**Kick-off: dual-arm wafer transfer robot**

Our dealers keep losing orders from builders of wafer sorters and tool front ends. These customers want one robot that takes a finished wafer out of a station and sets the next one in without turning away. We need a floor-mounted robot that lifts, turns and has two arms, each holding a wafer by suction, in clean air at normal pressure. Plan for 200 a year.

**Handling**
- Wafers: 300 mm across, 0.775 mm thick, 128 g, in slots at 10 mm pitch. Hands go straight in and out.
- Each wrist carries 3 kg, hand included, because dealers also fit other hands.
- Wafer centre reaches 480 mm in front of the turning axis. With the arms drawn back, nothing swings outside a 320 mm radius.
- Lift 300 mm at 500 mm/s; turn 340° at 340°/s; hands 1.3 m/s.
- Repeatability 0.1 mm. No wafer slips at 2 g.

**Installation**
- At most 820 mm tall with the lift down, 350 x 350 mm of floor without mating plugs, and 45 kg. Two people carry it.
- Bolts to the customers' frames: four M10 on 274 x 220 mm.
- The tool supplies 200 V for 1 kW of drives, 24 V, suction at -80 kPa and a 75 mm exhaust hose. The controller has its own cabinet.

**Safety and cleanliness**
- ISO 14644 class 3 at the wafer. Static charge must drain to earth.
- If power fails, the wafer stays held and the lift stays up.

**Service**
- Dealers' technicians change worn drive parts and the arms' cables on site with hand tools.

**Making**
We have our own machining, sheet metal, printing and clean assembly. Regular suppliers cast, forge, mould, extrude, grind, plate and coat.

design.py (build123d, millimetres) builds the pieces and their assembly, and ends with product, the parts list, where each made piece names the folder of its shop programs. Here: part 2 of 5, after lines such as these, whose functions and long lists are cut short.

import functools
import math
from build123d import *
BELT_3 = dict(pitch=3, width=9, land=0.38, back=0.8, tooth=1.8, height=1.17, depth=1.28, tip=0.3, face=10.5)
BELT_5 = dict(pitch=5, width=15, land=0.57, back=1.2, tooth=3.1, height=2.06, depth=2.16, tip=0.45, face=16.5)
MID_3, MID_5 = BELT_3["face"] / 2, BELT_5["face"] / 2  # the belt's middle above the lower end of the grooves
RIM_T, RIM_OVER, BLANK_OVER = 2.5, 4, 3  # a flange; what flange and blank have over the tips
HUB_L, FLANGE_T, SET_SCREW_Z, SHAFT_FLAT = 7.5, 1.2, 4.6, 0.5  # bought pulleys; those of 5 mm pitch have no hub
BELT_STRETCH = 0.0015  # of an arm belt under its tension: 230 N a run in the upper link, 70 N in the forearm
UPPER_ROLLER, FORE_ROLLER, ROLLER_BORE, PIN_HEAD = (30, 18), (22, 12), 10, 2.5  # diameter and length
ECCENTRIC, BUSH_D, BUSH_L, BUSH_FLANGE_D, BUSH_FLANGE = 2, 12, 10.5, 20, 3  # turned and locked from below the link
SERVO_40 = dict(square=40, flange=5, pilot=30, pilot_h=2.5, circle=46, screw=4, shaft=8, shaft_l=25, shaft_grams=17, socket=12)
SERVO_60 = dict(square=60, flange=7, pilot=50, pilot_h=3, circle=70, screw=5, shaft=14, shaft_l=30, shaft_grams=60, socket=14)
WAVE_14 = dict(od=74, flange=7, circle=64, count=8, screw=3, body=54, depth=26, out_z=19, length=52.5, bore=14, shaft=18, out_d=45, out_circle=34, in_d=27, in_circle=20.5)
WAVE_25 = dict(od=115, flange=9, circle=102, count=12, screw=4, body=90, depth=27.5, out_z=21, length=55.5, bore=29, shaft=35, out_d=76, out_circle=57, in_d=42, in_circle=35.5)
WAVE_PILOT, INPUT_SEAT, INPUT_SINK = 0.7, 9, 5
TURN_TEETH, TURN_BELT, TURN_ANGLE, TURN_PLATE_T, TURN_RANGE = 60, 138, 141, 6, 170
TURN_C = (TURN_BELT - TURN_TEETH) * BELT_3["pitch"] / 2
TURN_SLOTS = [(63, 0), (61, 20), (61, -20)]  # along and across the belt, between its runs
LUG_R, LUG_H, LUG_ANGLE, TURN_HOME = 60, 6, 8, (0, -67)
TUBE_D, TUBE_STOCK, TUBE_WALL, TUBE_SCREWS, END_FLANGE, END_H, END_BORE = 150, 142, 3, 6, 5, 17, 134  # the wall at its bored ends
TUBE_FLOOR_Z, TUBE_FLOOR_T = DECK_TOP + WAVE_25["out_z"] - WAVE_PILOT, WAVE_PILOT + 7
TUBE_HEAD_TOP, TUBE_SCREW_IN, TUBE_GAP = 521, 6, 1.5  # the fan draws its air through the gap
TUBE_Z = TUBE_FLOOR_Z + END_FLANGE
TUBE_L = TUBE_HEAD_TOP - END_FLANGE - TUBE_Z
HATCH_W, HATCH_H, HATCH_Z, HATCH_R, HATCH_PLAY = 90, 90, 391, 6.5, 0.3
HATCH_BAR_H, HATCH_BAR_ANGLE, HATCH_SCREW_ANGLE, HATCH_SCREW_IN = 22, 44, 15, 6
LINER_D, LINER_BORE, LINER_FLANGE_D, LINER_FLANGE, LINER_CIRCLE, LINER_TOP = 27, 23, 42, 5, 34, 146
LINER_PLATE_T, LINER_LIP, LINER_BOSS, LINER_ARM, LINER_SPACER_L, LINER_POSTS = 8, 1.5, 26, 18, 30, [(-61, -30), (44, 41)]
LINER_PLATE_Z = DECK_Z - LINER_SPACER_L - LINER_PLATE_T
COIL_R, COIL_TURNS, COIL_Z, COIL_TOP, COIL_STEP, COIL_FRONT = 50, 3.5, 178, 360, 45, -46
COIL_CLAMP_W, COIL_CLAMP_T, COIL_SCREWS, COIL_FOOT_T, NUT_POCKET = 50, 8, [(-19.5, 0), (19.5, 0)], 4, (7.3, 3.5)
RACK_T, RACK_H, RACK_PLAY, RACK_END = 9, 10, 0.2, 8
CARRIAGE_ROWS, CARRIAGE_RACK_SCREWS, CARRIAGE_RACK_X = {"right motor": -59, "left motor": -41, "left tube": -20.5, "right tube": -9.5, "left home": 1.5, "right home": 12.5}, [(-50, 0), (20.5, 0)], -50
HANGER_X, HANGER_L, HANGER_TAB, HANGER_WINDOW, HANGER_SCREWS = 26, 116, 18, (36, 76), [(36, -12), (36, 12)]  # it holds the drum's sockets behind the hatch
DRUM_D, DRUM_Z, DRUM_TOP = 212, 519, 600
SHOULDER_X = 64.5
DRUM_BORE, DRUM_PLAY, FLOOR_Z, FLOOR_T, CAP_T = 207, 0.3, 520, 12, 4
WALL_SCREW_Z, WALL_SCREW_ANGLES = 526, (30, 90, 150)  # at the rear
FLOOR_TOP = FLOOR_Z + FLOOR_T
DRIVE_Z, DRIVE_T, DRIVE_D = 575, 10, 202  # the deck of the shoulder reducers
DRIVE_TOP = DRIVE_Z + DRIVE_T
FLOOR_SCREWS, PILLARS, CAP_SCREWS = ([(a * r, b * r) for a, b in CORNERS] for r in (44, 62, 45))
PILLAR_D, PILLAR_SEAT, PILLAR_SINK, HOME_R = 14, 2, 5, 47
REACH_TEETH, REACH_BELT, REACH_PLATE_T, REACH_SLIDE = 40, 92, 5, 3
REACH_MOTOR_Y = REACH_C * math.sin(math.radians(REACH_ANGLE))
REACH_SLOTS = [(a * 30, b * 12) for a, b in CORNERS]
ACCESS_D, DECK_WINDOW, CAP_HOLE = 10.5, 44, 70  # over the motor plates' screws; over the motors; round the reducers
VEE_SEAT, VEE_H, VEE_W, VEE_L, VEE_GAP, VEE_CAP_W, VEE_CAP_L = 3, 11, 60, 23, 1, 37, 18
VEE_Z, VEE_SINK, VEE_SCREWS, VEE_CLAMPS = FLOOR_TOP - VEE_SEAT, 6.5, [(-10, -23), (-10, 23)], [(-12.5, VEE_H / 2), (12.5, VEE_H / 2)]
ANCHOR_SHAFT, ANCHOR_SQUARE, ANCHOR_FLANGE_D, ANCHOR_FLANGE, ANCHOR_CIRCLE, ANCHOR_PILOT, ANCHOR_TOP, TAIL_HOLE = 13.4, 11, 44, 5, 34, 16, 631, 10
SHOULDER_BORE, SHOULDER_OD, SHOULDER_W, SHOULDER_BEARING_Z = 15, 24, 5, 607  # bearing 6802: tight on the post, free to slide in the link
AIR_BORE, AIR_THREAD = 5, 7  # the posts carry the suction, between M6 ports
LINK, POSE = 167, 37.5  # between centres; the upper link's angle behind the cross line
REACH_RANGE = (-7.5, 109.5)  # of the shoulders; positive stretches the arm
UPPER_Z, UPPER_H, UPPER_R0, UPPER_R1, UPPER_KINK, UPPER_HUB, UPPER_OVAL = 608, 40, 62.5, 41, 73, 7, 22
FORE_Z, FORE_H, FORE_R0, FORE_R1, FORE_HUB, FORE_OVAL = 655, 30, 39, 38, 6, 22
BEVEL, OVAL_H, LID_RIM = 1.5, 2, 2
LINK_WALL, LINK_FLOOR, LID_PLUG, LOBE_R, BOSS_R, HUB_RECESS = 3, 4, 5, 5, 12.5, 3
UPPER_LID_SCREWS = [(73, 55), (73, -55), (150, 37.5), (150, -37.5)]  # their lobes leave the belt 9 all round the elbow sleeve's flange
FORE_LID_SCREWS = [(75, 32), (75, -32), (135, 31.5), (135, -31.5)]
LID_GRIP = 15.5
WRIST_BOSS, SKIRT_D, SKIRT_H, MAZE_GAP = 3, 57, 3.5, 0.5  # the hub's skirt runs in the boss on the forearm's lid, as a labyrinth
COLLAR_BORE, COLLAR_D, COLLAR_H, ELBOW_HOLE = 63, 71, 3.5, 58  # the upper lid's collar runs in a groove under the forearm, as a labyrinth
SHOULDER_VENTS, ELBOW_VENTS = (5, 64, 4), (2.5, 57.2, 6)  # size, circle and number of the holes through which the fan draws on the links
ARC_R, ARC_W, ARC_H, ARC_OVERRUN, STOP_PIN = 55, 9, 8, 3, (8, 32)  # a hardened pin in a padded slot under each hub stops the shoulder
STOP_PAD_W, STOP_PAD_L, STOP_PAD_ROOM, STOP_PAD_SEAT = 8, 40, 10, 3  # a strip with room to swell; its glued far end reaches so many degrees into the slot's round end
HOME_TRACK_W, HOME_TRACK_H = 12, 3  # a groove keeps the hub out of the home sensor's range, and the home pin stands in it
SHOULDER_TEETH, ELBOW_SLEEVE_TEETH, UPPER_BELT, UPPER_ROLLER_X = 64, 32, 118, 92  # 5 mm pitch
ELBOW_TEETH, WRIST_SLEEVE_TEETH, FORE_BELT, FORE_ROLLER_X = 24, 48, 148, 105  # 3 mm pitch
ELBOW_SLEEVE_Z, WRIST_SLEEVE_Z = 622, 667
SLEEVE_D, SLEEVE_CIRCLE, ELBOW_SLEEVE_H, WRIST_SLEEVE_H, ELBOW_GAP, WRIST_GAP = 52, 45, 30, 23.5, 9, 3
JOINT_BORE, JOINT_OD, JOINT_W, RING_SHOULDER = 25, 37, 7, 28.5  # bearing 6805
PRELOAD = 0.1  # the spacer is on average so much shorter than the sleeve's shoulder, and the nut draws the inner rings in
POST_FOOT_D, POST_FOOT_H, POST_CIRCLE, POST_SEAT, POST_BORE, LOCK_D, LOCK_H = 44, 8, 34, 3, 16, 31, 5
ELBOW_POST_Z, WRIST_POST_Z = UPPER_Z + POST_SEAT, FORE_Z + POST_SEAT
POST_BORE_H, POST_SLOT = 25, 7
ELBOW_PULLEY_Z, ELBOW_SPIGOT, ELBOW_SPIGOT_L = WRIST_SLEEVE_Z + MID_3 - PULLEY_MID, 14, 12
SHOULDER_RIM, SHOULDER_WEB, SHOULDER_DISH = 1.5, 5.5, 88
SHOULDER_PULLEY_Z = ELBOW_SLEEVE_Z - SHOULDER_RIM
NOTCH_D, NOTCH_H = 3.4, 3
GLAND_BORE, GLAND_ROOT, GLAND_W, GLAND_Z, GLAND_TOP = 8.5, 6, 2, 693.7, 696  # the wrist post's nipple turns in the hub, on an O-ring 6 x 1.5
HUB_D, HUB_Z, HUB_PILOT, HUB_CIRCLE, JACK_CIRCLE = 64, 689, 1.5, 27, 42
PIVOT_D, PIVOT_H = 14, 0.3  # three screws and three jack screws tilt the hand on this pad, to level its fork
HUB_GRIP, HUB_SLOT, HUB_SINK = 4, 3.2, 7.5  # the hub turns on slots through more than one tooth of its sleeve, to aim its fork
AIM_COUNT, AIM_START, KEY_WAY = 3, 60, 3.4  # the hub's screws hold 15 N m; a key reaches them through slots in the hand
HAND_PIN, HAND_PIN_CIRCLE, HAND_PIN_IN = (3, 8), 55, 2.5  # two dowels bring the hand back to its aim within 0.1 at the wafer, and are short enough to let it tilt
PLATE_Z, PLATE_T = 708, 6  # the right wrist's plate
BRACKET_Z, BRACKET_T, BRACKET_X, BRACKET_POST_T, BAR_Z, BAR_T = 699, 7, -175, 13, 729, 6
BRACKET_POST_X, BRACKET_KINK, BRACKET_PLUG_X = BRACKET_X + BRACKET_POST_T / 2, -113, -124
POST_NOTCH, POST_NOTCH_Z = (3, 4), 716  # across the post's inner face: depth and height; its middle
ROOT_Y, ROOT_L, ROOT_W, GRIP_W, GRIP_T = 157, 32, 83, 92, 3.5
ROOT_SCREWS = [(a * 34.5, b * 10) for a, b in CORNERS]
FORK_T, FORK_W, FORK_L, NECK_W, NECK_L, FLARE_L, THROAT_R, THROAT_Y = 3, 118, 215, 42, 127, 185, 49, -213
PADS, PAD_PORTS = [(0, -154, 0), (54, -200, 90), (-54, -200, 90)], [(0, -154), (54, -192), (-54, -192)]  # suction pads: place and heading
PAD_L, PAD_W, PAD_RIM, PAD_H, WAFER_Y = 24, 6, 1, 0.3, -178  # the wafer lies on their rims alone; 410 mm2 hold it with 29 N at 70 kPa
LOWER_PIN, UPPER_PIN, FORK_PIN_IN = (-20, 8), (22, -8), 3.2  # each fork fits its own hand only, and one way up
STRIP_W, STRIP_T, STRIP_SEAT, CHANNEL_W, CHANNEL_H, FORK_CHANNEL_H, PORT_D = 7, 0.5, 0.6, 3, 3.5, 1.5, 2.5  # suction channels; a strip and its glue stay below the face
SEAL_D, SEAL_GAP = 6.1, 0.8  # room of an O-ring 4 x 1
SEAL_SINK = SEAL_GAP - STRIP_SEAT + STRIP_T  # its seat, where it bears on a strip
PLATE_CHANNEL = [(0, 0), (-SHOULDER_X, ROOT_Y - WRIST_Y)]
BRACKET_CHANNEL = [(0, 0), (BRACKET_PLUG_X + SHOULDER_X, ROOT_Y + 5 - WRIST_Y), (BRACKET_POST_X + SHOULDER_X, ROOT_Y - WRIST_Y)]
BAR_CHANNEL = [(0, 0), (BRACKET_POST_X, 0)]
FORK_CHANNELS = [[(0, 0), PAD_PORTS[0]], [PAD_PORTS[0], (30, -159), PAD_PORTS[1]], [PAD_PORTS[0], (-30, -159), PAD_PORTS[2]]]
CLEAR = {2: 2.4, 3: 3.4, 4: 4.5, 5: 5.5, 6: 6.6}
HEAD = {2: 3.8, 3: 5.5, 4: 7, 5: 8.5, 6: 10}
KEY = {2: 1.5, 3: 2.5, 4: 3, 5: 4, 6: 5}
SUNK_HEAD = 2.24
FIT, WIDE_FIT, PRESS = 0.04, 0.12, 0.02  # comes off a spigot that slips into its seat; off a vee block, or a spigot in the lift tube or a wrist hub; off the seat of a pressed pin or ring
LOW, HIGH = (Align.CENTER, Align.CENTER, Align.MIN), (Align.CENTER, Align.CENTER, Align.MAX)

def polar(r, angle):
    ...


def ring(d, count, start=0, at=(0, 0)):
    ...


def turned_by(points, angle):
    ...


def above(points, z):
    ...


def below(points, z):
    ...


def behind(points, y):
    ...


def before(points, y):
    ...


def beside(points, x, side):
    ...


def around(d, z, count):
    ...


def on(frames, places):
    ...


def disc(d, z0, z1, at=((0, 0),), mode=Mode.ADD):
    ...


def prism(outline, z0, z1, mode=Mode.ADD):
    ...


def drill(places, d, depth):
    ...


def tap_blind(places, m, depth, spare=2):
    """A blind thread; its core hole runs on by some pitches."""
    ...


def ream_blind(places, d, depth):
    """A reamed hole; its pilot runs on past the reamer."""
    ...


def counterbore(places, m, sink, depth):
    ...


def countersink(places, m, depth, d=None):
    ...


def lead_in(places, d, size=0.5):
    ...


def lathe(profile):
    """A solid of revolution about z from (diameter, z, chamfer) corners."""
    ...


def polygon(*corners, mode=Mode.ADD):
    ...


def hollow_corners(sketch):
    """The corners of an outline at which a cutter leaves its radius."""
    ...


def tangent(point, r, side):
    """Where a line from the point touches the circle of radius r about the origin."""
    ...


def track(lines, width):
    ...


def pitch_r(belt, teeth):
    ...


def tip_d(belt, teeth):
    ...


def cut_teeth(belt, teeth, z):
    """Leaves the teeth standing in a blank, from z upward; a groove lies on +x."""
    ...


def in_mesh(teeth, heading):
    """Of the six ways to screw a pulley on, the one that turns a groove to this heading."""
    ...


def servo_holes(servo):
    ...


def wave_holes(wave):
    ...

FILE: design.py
def make_turn_motor_plate():
    """The motor's axis is its origin."""
    along = lambda points: turned_by([(s - TURN_C, t) for s, t in points], TURN_ANGLE)
    with BuildPart() as plate:
        with BuildSketch() as outline:
            RectangleRounded(SERVO_60["square"], SERVO_60["square"], 5)
            polygon(*along([(48, -35), (72, -35), (TURN_C, -22), (TURN_C, 22), (72, 35), (48, 35)]))
            fillet(hollow_corners(outline), 7)
            Circle(SERVO_60["pilot"] / 2, mode=Mode.SUBTRACT)
            with Locations(*along(TURN_SLOTS)):
                SlotCenterToCenter(4, CLEAR[5], rotation=TURN_ANGLE, mode=Mode.SUBTRACT)
        extrude(amount=TURN_PLATE_T)
        lead_in(above([(0, 0)], TURN_PLATE_T), SERVO_60["pilot"])
        drill(above(servo_holes(SERVO_60), TURN_PLATE_T), 5, TURN_PLATE_T)
    return plate.part


def input_pulley_profile(wave, teeth):
    tip, face, sink = tip_d(BELT_3, teeth), BELT_3["face"], wave["in_circle"] + 7
    return [(sink, 0, 0.3), (tip + BLANK_OVER, 0), (tip + BLANK_OVER, face), (tip + RIM_OVER, face), (tip + RIM_OVER, face + RIM_T, 0.3), (wave["in_d"], face + RIM_T, 0.5), (wave["in_d"], INPUT_SEAT),
            (wave["bore"], INPUT_SEAT), (wave["bore"], INPUT_SINK), (sink, INPUT_SINK)]


def input_pulley(wave, teeth):
    with BuildPart() as pulley:
        lathe(input_pulley_profile(wave, teeth))
        cut_teeth(BELT_3, teeth, 0)
        drill(above(ring(wave["in_circle"], 6), INPUT_SEAT), CLEAR[3], INPUT_SEAT)
    return pulley.part


def make_turn_pulley():
    return input_pulley(WAVE_25, TURN_TEETH)


TUBE_BORE = TUBE_D - 2 * TUBE_WALL
TUBE_SEAT = END_H - END_FLANGE + 1
TUBE_PROFILE = [(TUBE_BORE, 0, 0.5), (TUBE_D, 0), (TUBE_D, TUBE_L), (TUBE_BORE, TUBE_L, 0.5), (TUBE_BORE, TUBE_L - TUBE_SEAT), (TUBE_STOCK, TUBE_L - TUBE_SEAT), (TUBE_STOCK, TUBE_SEAT), (TUBE_BORE, TUBE_SEAT)]
TUBE_FLOOR_PROFILE = [(WAVE_25["out_d"], 0), (TUBE_D, 0, 0.5), (TUBE_D, END_FLANGE), (TUBE_BORE - WIDE_FIT, END_FLANGE), (TUBE_BORE - WIDE_FIT, END_H, 1), (END_BORE, END_H, 0.5), (END_BORE, TUBE_FLOOR_T),
                      (WAVE_25["bore"], TUBE_FLOOR_T, 0.5), (WAVE_25["bore"], 2.7), (WAVE_25["shaft"] + 2, 2.7), (WAVE_25["shaft"] + 2, WAVE_PILOT), (WAVE_25["out_d"], WAVE_PILOT)]
TUBE_HEAD_PROFILE = [(0, 0), (TUBE_BORE - WIDE_FIT, 0, 1), (TUBE_BORE - WIDE_FIT, END_H - END_FLANGE), (TUBE_D - FIT, END_H - END_FLANGE), (TUBE_D - FIT, END_H, 0.3), (0, END_H)]
LINER_L, LINER_SCREWS = LINER_TOP - LINER_PLATE_Z - LINER_LIP, ring(LINER_CIRCLE, 3, 60)
LINER_PROFILE = [(LINER_BORE, -LINER_L, 0.5), (LINER_D - FIT, -LINER_L, 0.3), (LINER_D - FIT, -LINER_FLANGE), (LINER_FLANGE_D, -LINER_FLANGE, 0.3), (LINER_FLANGE_D, 0, 0.3), (LINER_D - FIT, 0),
                 (LINER_D - FIT, COIL_FOOT_T, 0.3), (LINER_BORE, COIL_FOOT_T, 1)]
LINER_SET_SCREW = behind([(0, LINER_PLATE_T / 2)], LINER_BOSS)
HATCH_T, SADDLE_SCREWS = (TUBE_D - TUBE_STOCK) / 2, [(0, COIL_TOP + z) for z, _ in COIL_SCREWS]
HATCH_ANGLE = 2 * math.degrees(math.asin((HATCH_W - 2 * HATCH_PLAY) / TUBE_D))


def hatch_screws(d, *heights):
    return [Rot(0, 0, side * HATCH_SCREW_ANGLE) * place for place in behind([(0, z) for z in heights], d / 2) for side in (-1, 1)]


COVER_SCREWS, HATCH_BAR_SCREWS = (hatch_screws(TUBE_D, -z, z) for z in (HATCH_H / 2 - HATCH_SCREW_IN, HATCH_H / 2 + HATCH_SCREW_IN))  # from the hatch's middle
HATCH_BAR_THREADS = hatch_screws(TUBE_STOCK, -HATCH_SCREW_IN, HATCH_SCREW_IN)


def make_lift_tube():
    with BuildPart() as tube:
        lathe(TUBE_PROFILE)
        for z in (TUBE_SCREW_IN, TUBE_L - TUBE_SCREW_IN):
            countersink(around(TUBE_D, z, TUBE_SCREWS), 4, TUBE_WALL + 1)
        with BuildSketch(Plane.XZ):
            with Locations((0, HATCH_Z - TUBE_Z)):
                RectangleRounded(HATCH_W, HATCH_H, HATCH_R)
        extrude(amount=-TUBE_D / 2, mode=Mode.SUBTRACT)
        countersink(on(Pos(0, 0, HATCH_Z - TUBE_Z), HATCH_BAR_SCREWS), 3, HATCH_T + 1)
        countersink(on(Pos(0, 0, -TUBE_Z), beside(SADDLE_SCREWS, -TUBE_D / 2, -1)), 4, HATCH_T + 1)
    return tube.part


def rolled(d, height, angle):
    """Sheet as thick as the tube's wall, rolled to an outer diameter about z; its middle lies on +y."""
    with BuildSketch(Plane.XZ.rotated((0, 0, 90 - angle / 2))) as section:
        with Locations((d / 2, 0)):
            Rectangle(HATCH_T, height, align=(Align.MAX, Align.CENTER))
    revolve(section.sketch, Axis.Z, angle)


def make_hatch_cover():
    with BuildPart() as cover:
        rolled(TUBE_D, HATCH_H - 2 * HATCH_PLAY, HATCH_ANGLE)
        fillet(cover.edges().sort_by(SortBy.LENGTH)[:4], HATCH_R)
        countersink(COVER_SCREWS, 3, HATCH_T + 1)
    return cover.part


def make_hatch_bar():
    with BuildPart() as bar:
        rolled(TUBE_STOCK, HATCH_BAR_H, HATCH_BAR_ANGLE)
        drill(HATCH_BAR_THREADS, 3, HATCH_T + 1)
    return bar.part


def make_tube_floor():
    with BuildPart() as floor:
        lathe(TUBE_FLOOR_PROFILE)
        drill(above(ring(WAVE_25["out_circle"], WAVE_25["count"]), TUBE_FLOOR_T), CLEAR[4], TUBE_FLOOR_T)
        with BuildSketch():
            Circle(TUBE_D / 2 - 0.5)
            Circle(LUG_R, mode=Mode.SUBTRACT)
            polygon((0, 0), polar(TUBE_D, -90 - LUG_ANGLE / 2), polar(TUBE_D, -90 + LUG_ANGLE / 2), mode=Mode.INTERSECT)
        extrude(amount=-LUG_H)
        ream_blind(below([TURN_HOME], -LUG_H), 4 - PRESS, 8)  # home pin
        drill(around(TUBE_BORE, END_FLANGE + TUBE_SCREW_IN, TUBE_SCREWS), 4, 6)
    return floor.part


def make_tube_head():
    with BuildPart() as head:
        lathe(TUBE_HEAD_PROFILE)
        with BuildSketch() as window:
            Circle(END_BORE / 2)
            with Locations(*FLOOR_SCREWS):
                Circle(7, mode=Mode.SUBTRACT)
            offset(amount=-6.5)
            offset(amount=6.5)
        extrude(amount=END_H, mode=Mode.SUBTRACT)
        drill(above(FLOOR_SCREWS, END_H), 6, END_H)
        drill(around(TUBE_BORE, END_H - END_FLANGE - TUBE_SCREW_IN, TUBE_SCREWS), 4, 8)
    return head.part


def make_cable_liner():
    with BuildPart() as liner:
        lathe(LINER_PROFILE)
        drill(above(LINER_SCREWS, 0), 3, LINER_FLANGE)
        with Locations((0, LINER_D / 2 - SHAFT_FLAT, -LINER_L)):
            Box(LINER_D, LINER_D, LINER_PLATE_T - LINER_LIP, align=(Align.CENTER, Align.MIN, Align.MIN), mode=Mode.SUBTRACT)
    return liner.part


def make_liner_plate():
    """It carries the liner above and the carriage's sockets below. With the plugs drawn and its two screws out, it comes off and frees the turn's belt."""
    left, front, half = LINER_POSTS[0][0] - LINER_ARM / 2, CARRIAGE_RACK_SCREWS[0][0] - RACK_END, LINER_BOSS
    edge = CARRIAGE_RACK_X - RACK_H / 2  # it leaves a key's way to the turn motor's plate
    with BuildPart() as plate:
        with BuildSketch() as outline:
            polygon((edge, half), (edge, 0), (left, -half), (left, front), (CARRIAGE_RACK_X + RACK_END, front), (-half, -half), (half, -half), (half, half))
            fillet(outline.vertices(), 7)
            add(track([[(0, 0), LINER_POSTS[1]]], LINER_ARM))
            fillet(hollow_corners(outline), 7)
        extrude(amount=LINER_PLATE_T)
        disc(LINER_BORE, 0, LINER_LIP, mode=Mode.SUBTRACT)
        disc(LINER_D, LINER_LIP, LINER_PLATE_T, mode=Mode.SUBTRACT)
        lead_in(above([(0, 0)], LINER_PLATE_T), LINER_D)
        lead_in(below([(0, 0)], 0), LINER_BORE)
        drill(above(LINER_POSTS, LINER_PLATE_T), CLEAR[5], LINER_PLATE_T)
        drill(above([(CARRIAGE_RACK_X, y) for y, _ in CARRIAGE_RACK_SCREWS], LINER_PLATE_T), 4, LINER_PLATE_T)
        drill(LINER_SET_SCREW, 4, LINER_BOSS - LINER_D / 2 + 0.2)
    return plate.part


# ================================================================ Drum

SHOULDERS = [(SHOULDER_X, 0), (-SHOULDER_X, 0)]
REACH_MOTORS = [(0, -REACH_MOTOR_Y), (0, REACH_MOTOR_Y)]
HOMES = [(SHOULDER_X - HOME_R, 0), (HOME_R - SHOULDER_X, 0)]
DRUM_H, PILLAR_L = DRUM_TOP - DRUM_Z, DRIVE_Z - FLOOR_TOP + 2 * PILLAR_SEAT
DRUM_PROFILE = [(DRUM_BORE, 0, 0.5), (DRUM_D, 0, 0.3), (DRUM_D, DRUM_H, 0.3), (DRUM_BORE, DRUM_H, 0.3)]
PILLAR_PROFILE = [(CLEAR[5], 0), (PILLAR_D - FIT, 0, 0.5), (PILLAR_D - FIT, PILLAR_L, 0.5), (CLEAR[5], PILLAR_L)]
PLATE_SCREWS = [(x + u, y + v) for x, y in REACH_MOTORS for u, v in REACH_SLOTS]
VEES = [Pos(*xy) * Rot(0, 0, angle) for xy, angle in zip(SHOULDERS, (0, 180))]
ARC_MIDDLE, ARC_HALF = POSE - sum(REACH_RANGE) / 2, (REACH_RANGE[1] - REACH_RANGE[0]) / 2 + ARC_OVERRUN
ARC_END, STOP_PAD_ANGLE = ARC_HALF + math.degrees(math.asin(STOP_PIN[0] / 2 / ARC_R)), math.degrees(STOP_PAD_L / ARC_R)
STOP_PINS = [(side * (SHOULDER_X + x), y) for x, y in [polar(ARC_R, 180 + ARC_MIDDLE)] for side in (1, -1)]
STOP_PADS = [Pos(0, 0, -UPPER_HUB) * Rot(0, 0, 180 + start) for start in (-ARC_END - STOP_PAD_ANGLE, ARC_END)]
HOME_TRACK_HALF = ARC_HALF - ARC_MIDDLE
ANCHOR_SEAT, ANCHOR_FACE, ANCHOR_L = (z - VEE_Z for z in (SHOULDER_BEARING_Z, SHOULDER_PULLEY_Z, ANCHOR_TOP))
ANCHOR_PORTS, ANCHOR_DOWEL = below([(0, 0)], 0) + above([(0, 0)], ANCHOR_L), (0, ANCHOR_CIRCLE / 2)
SHOULDER_POST_PROFILE = [(AIR_BORE, 0, 0.6), (ANCHOR_SHAFT, 0, 0.5), (ANCHOR_SHAFT, ANCHOR_SEAT - 0.5), (SHOULDER_BORE + 0.01, ANCHOR_SEAT - 0.5, 0.4), (SHOULDER_BORE + 0.01, ANCHOR_SEAT + SHOULDER_W), (17.5, ANCHOR_SEAT + SHOULDER_W),
                         (17.5, ANCHOR_FACE - ANCHOR_FLANGE), (ANCHOR_FLANGE_D, ANCHOR_FACE - ANCHOR_FLANGE, 0.3), (ANCHOR_FLANGE_D, ANCHOR_FACE, 0.3), (ANCHOR_PILOT - FIT, ANCHOR_FACE), (ANCHOR_PILOT - FIT, ANCHOR_L, 0.8), (AIR_BORE, ANCHOR_L, 0.6)]


def wall_screws(d, base):
    return [Rot(0, 0, angle) * around(d, WALL_SCREW_Z - base, 1)[0] for angle in WALL_SCREW_ANGLES]


def make_drum_floor():
    with BuildPart() as floor:
        disc(DRUM_BORE - DRUM_PLAY, 0, FLOOR_T)
        tap_blind(wall_screws(DRUM_BORE - DRUM_PLAY, FLOOR_Z), 3, 7)
        disc(TUBE_D, 0, TUBE_HEAD_TOP - FLOOR_Z, mode=Mode.SUBTRACT)
        with BuildSketch():
            RectangleRounded(SERVO_40["square"] + 6, 2 * REACH_MOTOR_Y + SERVO_40["square"] + 3, 6.5)
        extrude(amount=FLOOR_T, mode=Mode.SUBTRACT)
        counterbore(above(FLOOR_SCREWS, FLOOR_T), 6, 6, FLOOR_T)
        with BuildSketch(Plane.XY.offset(FLOOR_T)):
            with Locations(*VEES), Locations((-VEE_L, 0)):
                RectangleRounded(DRUM_D / 2, VEE_W, 6.5, align=(Align.MIN, Align.CENTER))
        extrude(amount=-VEE_SEAT, mode=Mode.SUBTRACT)
        drill(above(SHOULDERS, FLOOR_T), TAIL_HOLE, FLOOR_T)
        drill(on(VEES, above(VEE_SCREWS, FLOOR_T)), 5, FLOOR_T)
        drill(above(PLATE_SCREWS + HANGER_SCREWS, FLOOR_T), 4, FLOOR_T)
        counterbore(below(PILLARS, 0), 5, PILLAR_SINK, FLOOR_T)
        drill(above(PILLARS, FLOOR_T), PILLAR_D, PILLAR_SEAT)
        lead_in(above(PILLARS, FLOOR_T), PILLAR_D)
    return floor.part


def make_reach_motor_plate():
    with BuildPart() as plate:
        with BuildSketch():
            RectangleRounded(74, 42, 4)
            Circle(SERVO_40["pilot"] / 2, mode=Mode.SUBTRACT)
            with Locations(*REACH_SLOTS):
                SlotCenterToCenter(2 * REACH_SLIDE, CLEAR[4], mode=Mode.SUBTRACT)
        extrude(amount=REACH_PLATE_T)
        lead_in(below([(0, 0)], 0), SERVO_40["pilot"])
        drill(above(servo_holes(SERVO_40), REACH_PLATE_T), 4, REACH_PLATE_T)
    return plate.part


def make_pillar():
    with BuildPart() as pillar:
        lathe(PILLAR_PROFILE)
    return pillar.part


def make_drive_deck():
    """With the pillars' screws and the vee caps off, it lifts with both arms on it and frees the reach belts."""
    with BuildPart() as deck:
        disc(DRIVE_D, 0, DRIVE_T)
        disc(WAVE_14["body"], 0, DRIVE_T, SHOULDERS, Mode.SUBTRACT)
        lead_in(above(SHOULDERS, DRIVE_T), WAVE_14["body"])
        disc(DECK_WINDOW, 0, DRIVE_T, [(0, -60), (0, 60)], Mode.SUBTRACT)
        drill(above(PLATE_SCREWS, DRIVE_T), ACCESS_D, DRIVE_T)
        drill(on(above(SHOULDERS, 0), above(wave_holes(WAVE_14), DRIVE_T)), 3, DRIVE_T)
        drill(above(PILLARS, DRIVE_T), 5, DRIVE_T)
        drill(below(PILLARS, 0), PILLAR_D, PILLAR_SEAT)
        lead_in(below(PILLARS, 0), PILLAR_D)
        drill(above(STOP_PINS, DRIVE_T), STOP_PIN[0] - PRESS, DRIVE_T)
        drill(above(CAP_SCREWS, DRIVE_T), 4, DRIVE_T)
        drill(above(HOMES, DRIVE_T), 5, DRIVE_T)  # M5 x 0.5
    return deck.part


def make_drum_wall():
    """With the lift raised and its screws out, it slides down and bares the arms' belts and sensors."""
    with BuildPart() as wall:
        lathe(DRUM_PROFILE)
        for place in wall_screws(DRUM_D, DRUM_Z):
            countersink([place], 3, DRUM_D - DRUM_BORE)
    return wall.part


def make_drum_cap():
    with BuildPart() as cap:
        disc(DRUM_BORE - DRUM_PLAY, 0, CAP_T)
        disc(CAP_HOLE, 0, CAP_T, SHOULDERS, Mode.SUBTRACT)
        drill(above(STOP_PINS, CAP_T), STOP_PIN[0] + 0.3, CAP_T)
        drill(above(HOMES, CAP_T), 6, CAP_T)
        countersink(above(CAP_SCREWS, CAP_T), 4, CAP_T)
    return cap.part


def make_reach_pulley():
    return input_pulley(WAVE_14, REACH_TEETH)


def make_shoulder_post():
    """It stands still in the reducer's bore."""
    with BuildPart() as post:
        lathe(SHOULDER_POST_PROFILE)
        with BuildSketch():
            Circle(ANCHOR_SHAFT)
            Rectangle(ANCHOR_SQUARE, ANCHOR_SQUARE, rotation=45, mode=Mode.SUBTRACT)
        extrude(amount=VEE_H + 1, mode=Mode.SUBTRACT)
        drill(ANCHOR_PORTS, 6, AIR_THREAD)
        drill(above(ring(ANCHOR_CIRCLE, 6), ANCHOR_FACE), 4, ANCHOR_FLANGE)
        drill(above([ANCHOR_DOWEL], ANCHOR_FACE), 4 - PRESS, ANCHOR_FLANGE)
    return post.part


def vee_outline(x0, x1, width):
    """A jaw from x0 to x1, notched for the post's square at the origin."""
    with BuildSketch() as outline:
        with Locations(((x0 + x1) / 2, 0)):
            Rectangle(x1 - x0, width)
        RectangleRounded(ANCHOR_SQUARE, ANCHOR_SQUARE, 2.2, rotation=45, mode=Mode.SUBTRACT)
        chamfer(outline.vertices().group_by(Axis.X)[0 if x0 < 0 else -1], 4.5 if x0 < 0 else 1)
    return outline.sketch


def make_vee_block():
    with BuildPart() as block:
        prism(vee_outline(-VEE_L, -VEE_GAP, VEE_W - WIDE_FIT), 0, VEE_H)
        counterbore(above(VEE_SCREWS, VEE_H), 5, VEE_SINK, VEE_H)
        tap_blind(beside(VEE_CLAMPS, -VEE_GAP, 1), 5, 13)
    return block.part


def make_vee_cap():
    """Its two screws press the square's four flats with 6 kN each, which holds 32 N m before an edge lifts."""
    with BuildPart() as cap:
        prism(vee_outline(VEE_GAP, VEE_CAP_L, VEE_CAP_W), 0, VEE_H)
        drill(beside(VEE_CLAMPS, VEE_CAP_L, 1), CLEAR[5], VEE_CAP_L)
    return cap.part


# ================================================================ Belt paths

def belt_runs(wheels):
    """Heading and length of the run that leaves each wheel (x, y, r); r < 0 is a roller on the belt's back."""
    runs = []
    for (x0, y0, r0), (x1, y1, r1) in zip(wheels, wheels[1:] + wheels[:1]):
        apart = math.hypot(x1 - x0, y1 - y0)
        runs.append((math.atan2(y1 - y0, x1 - x0) + math.asin((r0 - r1) / apart), math.sqrt(apart**2 - (r0 - r1) ** 2)))
    return runs


def belt_wraps(wheels):
    runs = belt_runs(wheels)
    return [(runs[k][0] - runs[k - 1][0]) % math.copysign(2 * math.pi, wheel[2]) for k, wheel in enumerate(wheels)]


def belt_length(wheels):
    return sum(run for _, run in belt_runs(wheels)) + sum(wheel[2] * wrap for wheel, wrap in zip(wheels, belt_wraps(wheels)))


def arm_wheels(belt, teeth0, teeth1, roller_d, roller_x, belt_teeth):
    """Both pulleys of a link and its two rollers, which stand where they take up the belt's slack."""
    roller, r0, r1 = roller_d / 2 + belt["back"], pitch_r(belt, teeth0), pitch_r(belt, teeth1)
    wheels = lambda y: [(0, 0, r0), (roller_x, -y, -roller), (LINK, 0, r1), (roller_x, y, -roller)]
    near, far = roller + 4, roller + r0 + (r1 - r0) * roller_x / LINK - 1
    for _ in range(40):
        y = (near + far) / 2
        near, far = (y, far) if belt_length(wheels(y)) > belt_teeth * belt["pitch"] * (1 + BELT_STRETCH) else (near, y)
    return wheels(y)


def pair_wheels(belt, teeth, apart):
    return [(0, 0, pitch_r(belt, teeth)), (apart, 0, pitch_r(belt, teeth))]


UPPER_WHEELS = arm_wheels(BELT_5, SHOULDER_TEETH, ELBOW_SLEEVE_TEETH, UPPER_ROLLER[0], UPPER_ROLLER_X, UPPER_BELT)
FORE_WHEELS = arm_wheels(BELT_3, ELBOW_TEETH, WRIST_SLEEVE_TEETH, FORE_ROLLER[0], FORE_ROLLER_X, FORE_BELT)
UPPER_ROLLERS, FORE_ROLLERS = ([(x, y) for x, y, r in wheels if r < 0] for wheels in (UPPER_WHEELS, FORE_WHEELS))

UPPER_BELT_Z, FORE_BELT_Z = ELBOW_SLEEVE_Z + MID_5 - UPPER_Z, WRIST_SLEEVE_Z + MID_3 - FORE_Z
UPPER_BOSS, FORE_BOSS = UPPER_BELT_Z - UPPER_ROLLER[1] / 2, FORE_BELT_Z - FORE_ROLLER[1] / 2
UPPER_HEADINGS = (POSE, 180 - POSE)
SHOULDER_PULLEY_TURNS = [in_mesh(SHOULDER_TEETH, heading - turn) for heading, turn in zip(UPPER_HEADINGS, (0, 180))]  # on the right and the left post


# ================================================================ Arms

def taper(x0, r0, r1):
    """The flanks from (x0, r0) to the round end of radius r1 at the far joint."""
    x, y = tangent((x0 - LINK, r0), r1, -1)
    polygon((x0, -r0), (LINK + x, -y), (LINK + x, y), (x0, r0))
    with Locations((LINK, 0)):
        Circle(r1)


def upper_outline():
    with BuildSketch() as outline:
        Circle(UPPER_R0)
        Rectangle(UPPER_KINK, 2 * UPPER_R0, align=(Align.MIN, Align.CENTER))
        taper(UPPER_KINK, UPPER_R0, UPPER_R1)
    return outline.sketch


def fore_outline():
    lean = math.asin((FORE_R0 - FORE_R1) / LINK)
    with BuildSketch() as outline:
        Circle(FORE_R0)
        taper(FORE_R0 * math.sin(lean), FORE_R0 * math.cos(lean), FORE_R1)
    return outline.sketch


def inset(outline, by, *lobes, corner_r=5.5):
    """An outline moved inward, less lobes (places, radius), with the corners that a cutter leaves."""
    with BuildSketch() as inner:
        add(outline)
        offset(amount=-by, kind=Kind.INTERSECTION)
        for places, r in lobes:
            with Locations(*places):
                Circle(r, mode=Mode.SUBTRACT)
        if lobes:
            offset(amount=-corner_r)
            offset(amount=corner_r)
    return inner.sketch


def annulus(bore, d, x=0):
    with BuildSketch() as outline:
        with Locations((x, 0)):
            Circle(d / 2)
            Circle(bore / 2, mode=Mode.SUBTRACT)
    return outline.sketch


def link_tub(outline, height, hub_r, hub_h, screws, rollers, boss_h):
    """The hollow link below its lid, with the seat of the next joint's post and the bosses of two belt rollers."""
    seam = height - LID_RIM
    prism(outline, 0, seam)
    disc(2 * hub_r, -hub_h, 0)
    prism(inset(outline, LINK_WALL), seam - LID_PLUG - 0.2, seam, Mode.SUBTRACT)
    prism(inset(outline, LINK_WALL, (screws, LOBE_R)), boss_h, seam, Mode.SUBTRACT)
    prism(inset(outline, LINK_WALL, (screws, LOBE_R), (rollers, BOSS_R)), LINK_FLOOR, boss_h, Mode.SUBTRACT)
    bushes = below([(x + ECCENTRIC, y) for x, y in rollers], 0)
    drill(bushes, BUSH_D, boss_h)
    drill(bushes, BUSH_FLANGE_D + 0.5, BUSH_FLANGE)
    disc(POST_FOOT_D, POST_SEAT, LINK_FLOOR, [(LINK, 0)], Mode.SUBTRACT)
    countersink(below(ring(POST_CIRCLE, 4, 45, (LINK, 0)), 0), 4, POST_SEAT)
    counterbore(below(screws, 0), 3, seam - LID_PLUG - LID_GRIP, seam)


def hub_slot(r, start, end, width, depth):
    """A round-ended slot under the upper link's hub; its angles count from the link's tail."""
    with BuildSketch(Plane.XY.offset(-UPPER_HUB)) as slot:
        SlotArc(Edge.make_three_point_arc(*(polar(r, 180 + angle) for angle in (start, (start + end) / 2, end))), width)
    extrude(slot.sketch, amount=depth, dir=(0, 0, 1), mode=Mode.SUBTRACT)


def make_upper_link():
    seat = DRIVE_TOP + WAVE_14["out_z"] - UPPER_Z
    with BuildPart() as link:
        link_tub(upper_outline(), UPPER_H, UPPER_R0, UPPER_HUB, UPPER_LID_SCREWS, UPPER_ROLLERS, UPPER_BOSS)
        disc(WAVE_14["body"] + 2, -UPPER_HUB, seat - WAVE_PILOT, mode=Mode.SUBTRACT)
        disc(WAVE_14["out_d"], -UPPER_HUB, seat, mode=Mode.SUBTRACT)
        disc(SHOULDER_OD, -UPPER_HUB, LINK_FLOOR, mode=Mode.SUBTRACT)
        lead_in(above([(0, 0)], LINK_FLOOR), SHOULDER_OD)
        drill(above(ring(WAVE_14["out_circle"], WAVE_14["count"]), LINK_FLOOR), CLEAR[3], LINK_FLOOR + UPPER_HUB)
        ream_blind(below([polar(HOME_R, 180 + side * POSE) for side in (-1, 1)], -UPPER_HUB), 4 - PRESS, 8)  # home pin, right or left
        drill(above(ring(*SHOULDER_VENTS[1:], 45), LINK_FLOOR), SHOULDER_VENTS[0], LINK_FLOOR + UPPER_HUB)
        hub_slot(HOME_R, -HOME_TRACK_HALF, HOME_TRACK_HALF, HOME_TRACK_W, HOME_TRACK_H)
        hub_slot(ARC_R, -ARC_END, ARC_END, ARC_W, ARC_H)
        for side in (-1, 1):
            hub_slot(ARC_R, side * ARC_END, side * (ARC_END + STOP_PAD_ANGLE - STOP_PAD_SEAT), STOP_PAD_ROOM, ARC_H)
    return link.part


def make_forearm():
    with BuildPart() as link:
        link_tub(fore_outline(), FORE_H, FORE_R0, FORE_HUB, FORE_LID_SCREWS, FORE_ROLLERS, FORE_BOSS)
        disc(SLEEVE_D, -FORE_HUB, HUB_RECESS - FORE_HUB, mode=Mode.SUBTRACT)
        lead_in(below([(0, 0)], -FORE_HUB), SLEEVE_D)
        disc(28, -FORE_HUB, LINK_FLOOR, mode=Mode.SUBTRACT)
        drill(above(ELBOW_SCREWS, LINK_FLOOR), CLEAR[3], LINK_FLOOR + FORE_HUB)
        drill(above(ring(*ELBOW_VENTS[1:], 30), LINK_FLOOR), ELBOW_VENTS[0], LINK_FLOOR + FORE_HUB)
        prism(annulus(COLLAR_BORE - 2 * MAZE_GAP, COLLAR_D + 2 * MAZE_GAP), -FORE_HUB, UPPER_Z + UPPER_H + COLLAR_H + MAZE_GAP - FORE_Z, Mode.SUBTRACT)
    return link.part


def oval(length, r):
    with BuildSketch() as outline:
        SlotCenterPoint((length / 2, 0), (length, 0), 2 * r)
    return outline.sketch


def bevelled(outline, z0, z1, size):
    with BuildPart() as plate:
        prism(outline, z0, z1)
        chamfer(plate.edges().group_by(Axis.Z)[-1], size)
    return plate.part


def lid(outline, oval_l, oval_r, screws, hole):
    """A bevelled lid with its raised oval; z = 0 is the seam, and a rim below it enters the link."""
    add(bevelled(outline, 0, LID_RIM, BEVEL))
    add(bevelled(oval(oval_l, oval_r - BEVEL - 0.2), LID_RIM, LID_RIM + OVAL_H, OVAL_H - 0.2))
    prism(inset(outline, LINK_WALL + 0.1), -LID_PLUG, 0)
    prism(inset(outline, LINK_WALL + 2.5, (screws, LOBE_R - 1), corner_r=3.5), -LID_PLUG, 0, Mode.SUBTRACT)
    tap_blind(below(screws, -LID_PLUG), 3, 5.4, 1.6)
    disc(hole, -LID_PLUG, LID_RIM, [(LINK, 0)], Mode.SUBTRACT)


def make_upper_lid():
    with BuildPart() as cover:
        lid(upper_outline(), UPPER_OVAL, UPPER_R0, UPPER_LID_SCREWS, ELBOW_HOLE)
        prism(annulus(COLLAR_BORE, COLLAR_D, LINK), LID_RIM, LID_RIM + COLLAR_H)
    return cover.part


def make_forearm_lid():
    with BuildPart() as cover:
        lid(fore_outline(), FORE_OVAL, FORE_R0 - 0.2, FORE_LID_SCREWS, SLEEVE_D + 2 * MAZE_GAP)
        prism(annulus(SKIRT_D + 2 * MAZE_GAP, HUB_D, LINK), LID_RIM, LID_RIM + WRIST_BOSS)
        prism(oval(FORE_OVAL + 10, 12), 0, 2.4, Mode.SUBTRACT)  # room for the swivel and its tube
    return cover.part


def shoulder_pulley_profile():
    tip, top = tip_d(BELT_5, SHOULDER_TEETH), SHOULDER_RIM + BELT_5["face"]
    return [(ANCHOR_PILOT, 0, 0.5), (tip + RIM_OVER, 0, 0.3), (tip + RIM_OVER, SHOULDER_RIM), (tip + BLANK_OVER, SHOULDER_RIM), (tip + BLANK_OVER, top), (SHOULDER_DISH, top, 0.5), (SHOULDER_DISH, SHOULDER_WEB), (ANCHOR_PILOT, SHOULDER_WEB)]


def make_shoulder_pulley():
    with BuildPart() as pulley:
        lathe(shoulder_pulley_profile())
        cut_teeth(BELT_5, SHOULDER_TEETH, SHOULDER_RIM)
        drill(above(ring(ANCHOR_CIRCLE, 6), SHOULDER_WEB), CLEAR[4], SHOULDER_WEB)
        drill(above([turned_by([ANCHOR_DOWEL], -turn)[0] for turn in SHOULDER_PULLEY_TURNS], SHOULDER_WEB), 4 + PRESS, SHOULDER_WEB)  # dowel, right or left
    return pulley.part


def post_profile(shoulder, gap):
    """Foot, shoulder, the seat of two bearings, a relief and the thread M25 x 1, from the bottom up."""
    nut = shoulder + 2 * JOINT_W + gap
    return [(POST_BORE, 0), (POST_FOOT_D - FIT, 0, 0.3), (POST_FOOT_D - FIT, POST_FOOT_H, 0.5), (RING_SHOULDER, POST_FOOT_H), (RING_SHOULDER, shoulder), (JOINT_BORE, shoulder),
            (JOINT_BORE, nut - 1.5), (JOINT_BORE - 1.4, nut - 1.5), (JOINT_BORE - 1.4, nut + 0.5), (JOINT_BORE, nut + 0.5), (JOINT_BORE, nut + LOCK_H, 0.7)]


ELBOW_NUT_Z, WRIST_NUT_Z = ELBOW_SLEEVE_Z + 2 * JOINT_W + ELBOW_GAP, WRIST_SLEEVE_Z + 2 * JOINT_W + WRIST_GAP
ELBOW_NECK, ELBOW_STEP = ELBOW_NUT_Z + LOCK_H - ELBOW_POST_Z, ELBOW_PULLEY_Z - ELBOW_POST_Z
ELBOW_POST_L, WRIST_NECK, WRIST_POST_L = ELBOW_STEP + ELBOW_SPIGOT_L, WRIST_NUT_Z + LOCK_H - WRIST_POST_Z, GLAND_TOP - WRIST_POST_Z
GLAND = [GLAND_Z - WRIST_POST_Z + side * GLAND_W / 2 for side in (-1, 1)]
NIPPLE_D, NIPPLE_BORE = GLAND_BORE - 0.2, 3
ELBOW_POST_PROFILE = post_profile(ELBOW_SLEEVE_Z - ELBOW_POST_Z, ELBOW_GAP) + [
    (18, ELBOW_NECK), (18, ELBOW_STEP), (ELBOW_SPIGOT - 0.02, ELBOW_STEP), (ELBOW_SPIGOT - 0.02, ELBOW_POST_L, 0.5), (AIR_BORE, ELBOW_POST_L, 0.6), (AIR_BORE, POST_BORE_H), (POST_BORE, POST_BORE_H)]
WRIST_POST_PROFILE = post_profile(WRIST_SLEEVE_Z - WRIST_POST_Z, WRIST_GAP) + [
    (NIPPLE_D, WRIST_NECK), (NIPPLE_D, GLAND[0]), (GLAND_ROOT, GLAND[0]), (GLAND_ROOT, GLAND[1]), (NIPPLE_D, GLAND[1]), (NIPPLE_D, WRIST_POST_L, 0.5), (NIPPLE_BORE, WRIST_POST_L), (NIPPLE_BORE, POST_BORE_H), (POST_BORE, POST_BORE_H)]
TAIL_PORT = below([(0, 0)], POST_BORE_H)


def joint_post(profile):
    """The suction tube comes in through the slot in its foot, and ends on a hose tail in the roof of its bore."""
    lathe(profile)
    drill(below(ring(POST_CIRCLE, 4, 45), 0), 4, POST_FOOT_H)
    Box(POST_FOOT_D, POST_SLOT, POST_SLOT, align=(Align.MAX, Align.CENTER, Align.MIN), mode=Mode.SUBTRACT)
    tap_blind(TAIL_PORT, 6, 5, 1.6)


def make_elbow_post():
    with BuildPart() as post:
        joint_post(ELBOW_POST_PROFILE)
        drill(above([(0, 0)], ELBOW_POST_L), 6, AIR_THREAD)
        with Locations((ELBOW_SPIGOT / 2 - SHAFT_FLAT, 0, ELBOW_STEP)):
            Box(2, ELBOW_SPIGOT, ELBOW_SPIGOT_L, align=(Align.MIN, Align.CENTER, Align.MIN), mode=Mode.SUBTRACT)
    return post.part


def make_wrist_post():
    with BuildPart() as post:
        joint_post(WRIST_POST_PROFILE)
    return post.part


ELBOW_SCREWS, AIM_SCREWS = ring(SLEEVE_CIRCLE, 6), ring(SLEEVE_CIRCLE, AIM_COUNT, AIM_START)
ELBOW_SLEEVE, WRIST_SLEEVE = (BELT_5, ELBOW_SLEEVE_TEETH, ELBOW_SLEEVE_H, ELBOW_GAP, FIT), (BELT_3, WRIST_SLEEVE_TEETH, WRIST_SLEEVE_H, WRIST_GAP, WIDE_FIT)


def sleeve_profile(belt, teeth, height, gap, play):
    """Above its teeth stands a flange, where the shank is too slim to serve as one."""
    seat, tip, face, shank = JOINT_OD - PRESS, tip_d(belt, teeth), belt["face"], SLEEVE_D - play
    flange = [(tip + RIM_OVER, face), (tip + RIM_OVER, face + RIM_T), (shank, face + RIM_T)] if tip + RIM_OVER > shank else [(shank, face)]
    return [(seat, 0, 0.4), (tip + BLANK_OVER, 0), (tip + BLANK_OVER, face), *flange, (shank, height, 0.4), (seat, height, 0.5), (seat, JOINT_W + gap), (34, JOINT_W + gap), (34, JOINT_W), (seat, JOINT_W)]


def sleeve(screws, belt, teeth, height, gap, play):
    with BuildPart() as part:
        lathe(sleeve_profile(belt, teeth, height, gap, play))
        cut_teeth(belt, teeth, 0)
        tap_blind(above(screws, height), 3, 7)
    return part.part


def make_elbow_sleeve():
    return sleeve(ELBOW_SCREWS, *ELBOW_SLEEVE)


def make_wrist_sleeve():
    return sleeve(AIM_SCREWS, *WRIST_SLEEVE)


LOCK_PROFILE = [(JOINT_BORE, 0), (LOCK_D, 0, 0.8), (LOCK_D, LOCK_H, 0.3), (JOINT_BORE, LOCK_H)]
BUSH_PROFILE = [(0, 0), (BUSH_FLANGE_D, 0), (BUSH_FLANGE_D, BUSH_FLANGE), (BUSH_D - FIT, BUSH_FLANGE), (BUSH_D - FIT, BUSH_L, 0.3), (0, BUSH_L)]
BUSH_NOTCHES = ring(BUSH_FLANGE_D, 2, 90)


def spacer_profile(gap, stock=0):
    low, high, bevel = -stock, gap - PRELOAD + stock, 0.2 + stock
    return [(JOINT_BORE + 0.1, low, bevel), (RING_SHOULDER, low), (RING_SHOULDER, high), (JOINT_BORE + 0.1, high, bevel)]


def make_elbow_spacer():
    with BuildPart() as spacer:
        lathe(spacer_profile(ELBOW_GAP))
    return spacer.part


def make_wrist_spacer():
    with BuildPart() as spacer:
        lathe(spacer_profile(WRIST_GAP))
    return spacer.part


def make_bearing_nut():
    with BuildPart() as nut:
        lathe(LOCK_PROFILE)
        with BuildSketch(Plane.XY.offset(LOCK_H)):
            with PolarLocations(LOCK_D / 2, 4):
                Circle(NOTCH_D / 2)  # for a pin spanner
        extrude(amount=-NOTCH_H, mode=Mode.SUBTRACT)
    return nut.part


def pin_profile(roller):
    end = 0.5 - roller[1]
    return [(0, end), (ROLLER_BORE - 0.02, end, 0.3), (ROLLER_BORE - 0.02, 0), (14, 0), (14, PIN_HEAD), (0, PIN_HEAD)]


def roller_pin(roller):
    with BuildPart() as pin:
        lathe(pin_profile(roller))
        drill(above([(0, 0)], PIN_HEAD), 4, roller[1] + PIN_HEAD)
    return pin.part


def make_roller_pin():
    return roller_pin(FORE_ROLLER)


def make_long_roller_pin():
    return roller_pin(UPPER_ROLLER)


def make_eccentric_bush():
    """It carries the roller's screw off centre; the screw clamps bush, link, roller core and pin together."""
    with BuildPart() as bush:
        lathe(BUSH_PROFILE)
        countersink(below([(-ECCENTRIC, 0)], 0), 4, BUSH_L)
        disc(NOTCH_D, 0, BUSH_FLANGE, BUSH_NOTCHES, Mode.SUBTRACT)  # for a pin spanner
    return bush.part


# ================================================================ Hands

HUB_SCREWS, JACK_SCREWS, HAND_PINS = ring(HUB_CIRCLE, 3, -90), ring(JACK_CIRCLE, 3, -90), ring(HAND_PIN_CIRCLE, 2, 90)
POST_SCREWS = [(0, -10), (0, 10)]
GLAND_DEPTH = GLAND_TOP + 0.5 - HUB_Z


def hub_profile(height):
    return [(0, GLAND_DEPTH), (GLAND_BORE, GLAND_DEPTH), (GLAND_BORE, HUB_PILOT, 0.7), (SLEEVE_D, HUB_PILOT), (SLEEVE_D, -SKIRT_H, 0.5), (SKIRT_D, -SKIRT_H, 0.3), (SKIRT_D, 0), (HUB_D, 0, 0.3),
            (HUB_D, height - PIVOT_H), (PIVOT_D, height - PIVOT_H), (PIVOT_D, height), (0, height)]


def aiming_slots(width):
    with BuildSketch() as slots:
        with PolarLocations(SLEEVE_CIRCLE / 2, AIM_COUNT, AIM_START):
            SlotCenterToCenter(HUB_SLOT, width, rotation=90)
    return slots.sketch


def hub_seat(thickness):
    """Where a hand lies on its hub: screws, jack screws, the dowels' holes, and the key's way to the hub's own screws."""
    countersink(above(HUB_SCREWS, thickness), 4, thickness)
    drill(above(JACK_SCREWS, thickness), 3, thickness)
    ream_blind(below(HAND_PINS, 0), HAND_PIN[0] + PRESS, HAND_PIN_IN + 0.5)
    prism(aiming_slots(KEY_WAY), 0, thickness, Mode.SUBTRACT)


def wrist_hub(height):
    with BuildPart() as hub:
        lathe(hub_profile(height))
        for width, z in ((CLEAR[3], HUB_PILOT), (HUB_SINK, HUB_PILOT + HUB_GRIP)):
            prism(aiming_slots(width), z, height, Mode.SUBTRACT)
        ream_blind(above(HAND_PINS, height), HAND_PIN[0] - PRESS, HAND_PIN[1] - HAND_PIN_IN)
        drill(above(HUB_SCREWS, height), 4, height)
        drill(above([(0, 0)], height), PORT_D, height)
        drill(above([(0, 0)], height), SEAL_D, SEAL_SINK)
    return hub.part


def make_right_hub():
    return wrist_hub(PLATE_Z - HUB_Z)


def make_left_hub():
    return wrist_hub(BRACKET_Z - HUB_Z)


def channel(lines, height):
    """A suction channel in the underside, with the seat of the strip that closes it."""
    prism(track(lines, STRIP_W), 0, STRIP_SEAT, Mode.SUBTRACT)
    prism(track(lines, CHANNEL_W), 0, height, Mode.SUBTRACT)


def strip(lines, ports):
    with BuildPart() as part:
        prism(track(lines, STRIP_W - 0.2), 0, STRIP_T)
        if ports:
            drill(above(ports, STRIP_T), PORT_D, STRIP_T)
    return part.part


def make_wrist_plate():
    """It reaches in from the right wrist, whose axis is its origin."""
    x, y = PLATE_CHANNEL[-1]
    front, back = (x + GRIP_W / 2, y - ROOT_L / 2), (x + 8, y + ROOT_L / 2)
    with BuildPart() as plate:
        with BuildSketch() as outline:
            Circle(HUB_D / 2)
            polygon((x - GRIP_W / 2, front[1]), front, tangent(front, HUB_D / 2, 1), tangent(back, HUB_D / 2, -1), back, (x - GRIP_W / 2, back[1]))
            fillet(hollow_corners(outline), 8)
        extrude(amount=PLATE_T)
        channel([PLATE_CHANNEL], CHANNEL_H)
        hub_seat(PLATE_T)
        ream_blind(on(Pos(x, y), above([LOWER_PIN], PLATE_T)), 3 - PRESS, FORK_PIN_IN)
        drill(on(Pos(x, y), above(ROOT_SCREWS, PLATE_T)), 3, PLATE_T)
        drill(above([(x, y)], PLATE_T), PORT_D, PLATE_T)
        drill(above([(x, y)], PLATE_T), SEAL_D, SEAL_SINK)
    return plate.part


def make_bracket_foot():
    """It reaches out from the left wrist, whose axis is its origin."""
    x, y = BRACKET_CHANNEL[-1]
    end, front = BRACKET_X + SHOULDER_X, (BRACKET_KINK + SHOULDER_X, y - ROOT_L / 2)
    with BuildPart() as plate:
        with BuildSketch() as outline:
            Circle(HUB_D / 2)
            polygon((end, front[1]), front, tangent(front, HUB_D / 2, 1), (-20, 12), (end + 27, front[1] + 42), (end, front[1] + 42))
            fillet(hollow_corners(outline), 8)
        extrude(amount=BRACKET_T)
        channel([BRACKET_CHANNEL], CHANNEL_H + 1.5)
        hub_seat(BRACKET_T)
        drill(on(Pos(x, y), above(POST_SCREWS, BRACKET_T)), 4, BRACKET_T)
        drill(above([(x, y)], BRACKET_T), PORT_D, BRACKET_T)
        test_port = before([(BRACKET_CHANNEL[1][0], BRACKET_T / 2)], front[1])
        drill(test_port, 3, 5)
        drill(test_port, PORT_D, BRACKET_CHANNEL[1][1] - front[1])
    return plate.part


def make_bracket_post():
    height = BAR_Z - BRACKET_Z - BRACKET_T
    with BuildPart() as post:
        Box(BRACKET_POST_T, ROOT_L, height, align=LOW)
        with Locations((BRACKET_POST_T / 2, 0, POST_NOTCH_Z - BRACKET_Z - BRACKET_T)):
            Box(POST_NOTCH[0], ROOT_L, POST_NOTCH[1], align=(Align.MAX, Align.CENTER, Align.CENTER), mode=Mode.SUBTRACT)
        drill(above(POST_SCREWS, height), CLEAR[4], height)
        drill(above([(0, 0)], height), PORT_D, height)
        drill(above([(0, 0)], height), SEAL_D, SEAL_SINK)
        drill(below([(0, 0)], 0), SEAL_D, SEAL_GAP)
    return post.part


def make_bracket_bar():
    """The upper fork's root is its origin."""
    with BuildPart() as bar:
        with Locations((BRACKET_X, 0)):
            Box(GRIP_W / 2 - BRACKET_X, ROOT_L, BAR_T, align=(Align.MIN, Align.CENTER, Align.MIN))
        channel([BAR_CHANNEL], CHANNEL_H)
        countersink(on(Pos(BRACKET_POST_X, 0), above(POST_SCREWS, BAR_T)), 4, BAR_T)
        drill(above(ROOT_SCREWS, BAR_T), 3, BAR_T)
        ream_blind(below([UPPER_PIN], 0), 3 - PRESS, FORK_PIN_IN)
    return bar.part


def make_fork_clamp():
    """It bears on the fork with z = 0; its lips locate the root."""
    with BuildPart() as clamp:
        with Locations((0, 0, GRIP_T)):
            Box(GRIP_W, ROOT_L, GRIP_T + FORK_T - 0.2, align=HIGH)
        Box(ROOT_W + 0.1, ROOT_L, FORK_T, align=HIGH, mode=Mode.SUBTRACT)
        countersink(above(ROOT_SCREWS, GRIP_T), 3, GRIP_T)
    return clamp.part


def fork(pin):
    half = [(ROOT_W / 2, ROOT_L / 2), (ROOT_W / 2, -ROOT_L / 2), (NECK_W / 2, -ROOT_L / 2), (NECK_W / 2, -NECK_L), (FORK_W / 2, -FLARE_L), (FORK_W / 2, -FORK_L), (THROAT_R, -FORK_L), (THROAT_R, THROAT_Y)]
    with BuildSketch() as outline:
        polygon(*half, *[(-x, y) for x, y in half[::-1]])
        with Locations((0, THROAT_Y)):
            Circle(THROAT_R, mode=Mode.SUBTRACT)
        fillet(hollow_corners(outline), 2.5)
    prism(outline.sketch, 0, FORK_T)
    channel(FORK_CHANNELS, FORK_CHANNEL_H)
    drill(above(ROOT_SCREWS, FORK_T), CLEAR[3], FORK_T)
    drill(above([pin], FORK_T), 3.2, FORK_T)
    drill(above(PAD_PORTS, FORK_T), 1.5, FORK_T)
    with BuildSketch() as rims:
        with Locations(*[Pos(x, y) * Rot(0, 0, heading) for x, y, heading in PADS]):
            SlotOverall(PAD_L + 2 * PAD_RIM, PAD_W + 2 * PAD_RIM)
            SlotOverall(PAD_L, PAD_W, mode=Mode.SUBTRACT)
    prism(rims.sketch, FORK_T, FORK_T + PAD_H)


def make_lower_fork():
    """Suction comes from below, through its strip."""
    with BuildPart() as blade:
        fork(LOWER_PIN)
    return blade.part


def make_upper_fork():
    """Suction comes from the bar above it."""
    with BuildPart() as blade:
        fork(UPPER_PIN)
        drill(above([(0, 0)], FORK_T), PORT_D, FORK_T)
        drill(above([(0, 0)], FORK_T), SEAL_D, SEAL_SINK)
    return blade.part


def make_lower_fork_strip():
    return strip(FORK_CHANNELS, [(0, 0)])


def make_upper_fork_strip():
    return strip(FORK_CHANNELS, [])


def make_plate_strip():
    return strip([PLATE_CHANNEL], [(0, 0)])


def make_bracket_strip():
    return strip([BRACKET_CHANNEL], [(0, 0)])


def make_bar_strip():
    return strip([BAR_CHANNEL], BAR_CHANNEL)


# ================================================================ Bought parts

def hexagon(across, z0, z1, mode=Mode.ADD):
    with BuildSketch() as outline:
        RegularPolygon(across / 2, 6, major_radius=False)
    prism(outline.sketch, z0, z1, mode)


def make_cap_screw(m, length):
    with BuildPart() as screw:
        lathe([(0, -length), (m, -length, m / 10), (m, 0), (HEAD[m], 0), (HEAD[m], m, m / 10), (0, m)])
        hexagon(KEY[m], 0.45 * m, m, Mode.SUBTRACT)
    return screw.part


def make_sunk_screw(m, length):
    with BuildPart() as screw:
        lathe([(0, -length), (m, -length, m / 10), (m, -(SUNK_HEAD - 1) * m / 2), (SUNK_HEAD * m, 0), (0, 0)])
        hexagon({3: 2, 4: 2.5, 6: 4}[m], -0.44 * m, 0, Mode.SUBTRACT)
    return screw.part


def make_set_screw(m, length):
    with BuildPart() as screw:
        lathe([(0, -length), (m, -length, 0.12 * m), (m, 0), (0, 0)])
        hexagon(m / 2, -0.39 * length, 0, Mode.SUBTRACT)
    return screw.part


def make_nut(m, across, height):
    with BuildPart() as nut:
        lathe([(m, 0), (across, 0), (across * 1.16, across * 0.06), (across * 1.16, height - across * 0.06), (across, height), (m, height)])
        hexagon(across, 0, height, Mode.INTERSECT)
    return nut.part


def make_ring(bore, d, height):
    with BuildPart() as part:
        lathe([(bore, 0), (d, 0), (d, height), (bore, height)])
    return part.part


def make_pin(d, length):
    with BuildPart() as pin:
        lathe([(0, 0), (d, 0, 0.4), (d, length, 0.4), (0, length)])
    return pin.part


def raceway(d, width):
    return [(d, 0.25 * width), (d - 0.8, 0.25 * width + 0.4), (d - 0.8, 0.75 * width - 0.4), (d, 0.75 * width)]


def make_inner_ring(bore, d, width):
    land = bore + 0.32 * (d - bore)
    with BuildPart() as part:
        lathe([(bore, 0), (land, 0), *raceway(land, width), (land, width), (bore, width)])
    return part.part


def make_outer_ring(bore, d, width):
    """With its balls, which run in the inner ring's raceway, and its shields, which stand back from the faces."""
    inner, land = bore + 0.32 * (d - bore) + 0.1, d - 0.3 * (d - bore)
    with BuildPart() as part:
        lathe([(inner, 0.3), (land, 0.3), (land, 0), (d, 0, 0.3), (d, width, 0.3), (land, width), (land, width - 0.3), (inner, width - 0.3), *raceway(inner, width)[::-1]])
    return part.part
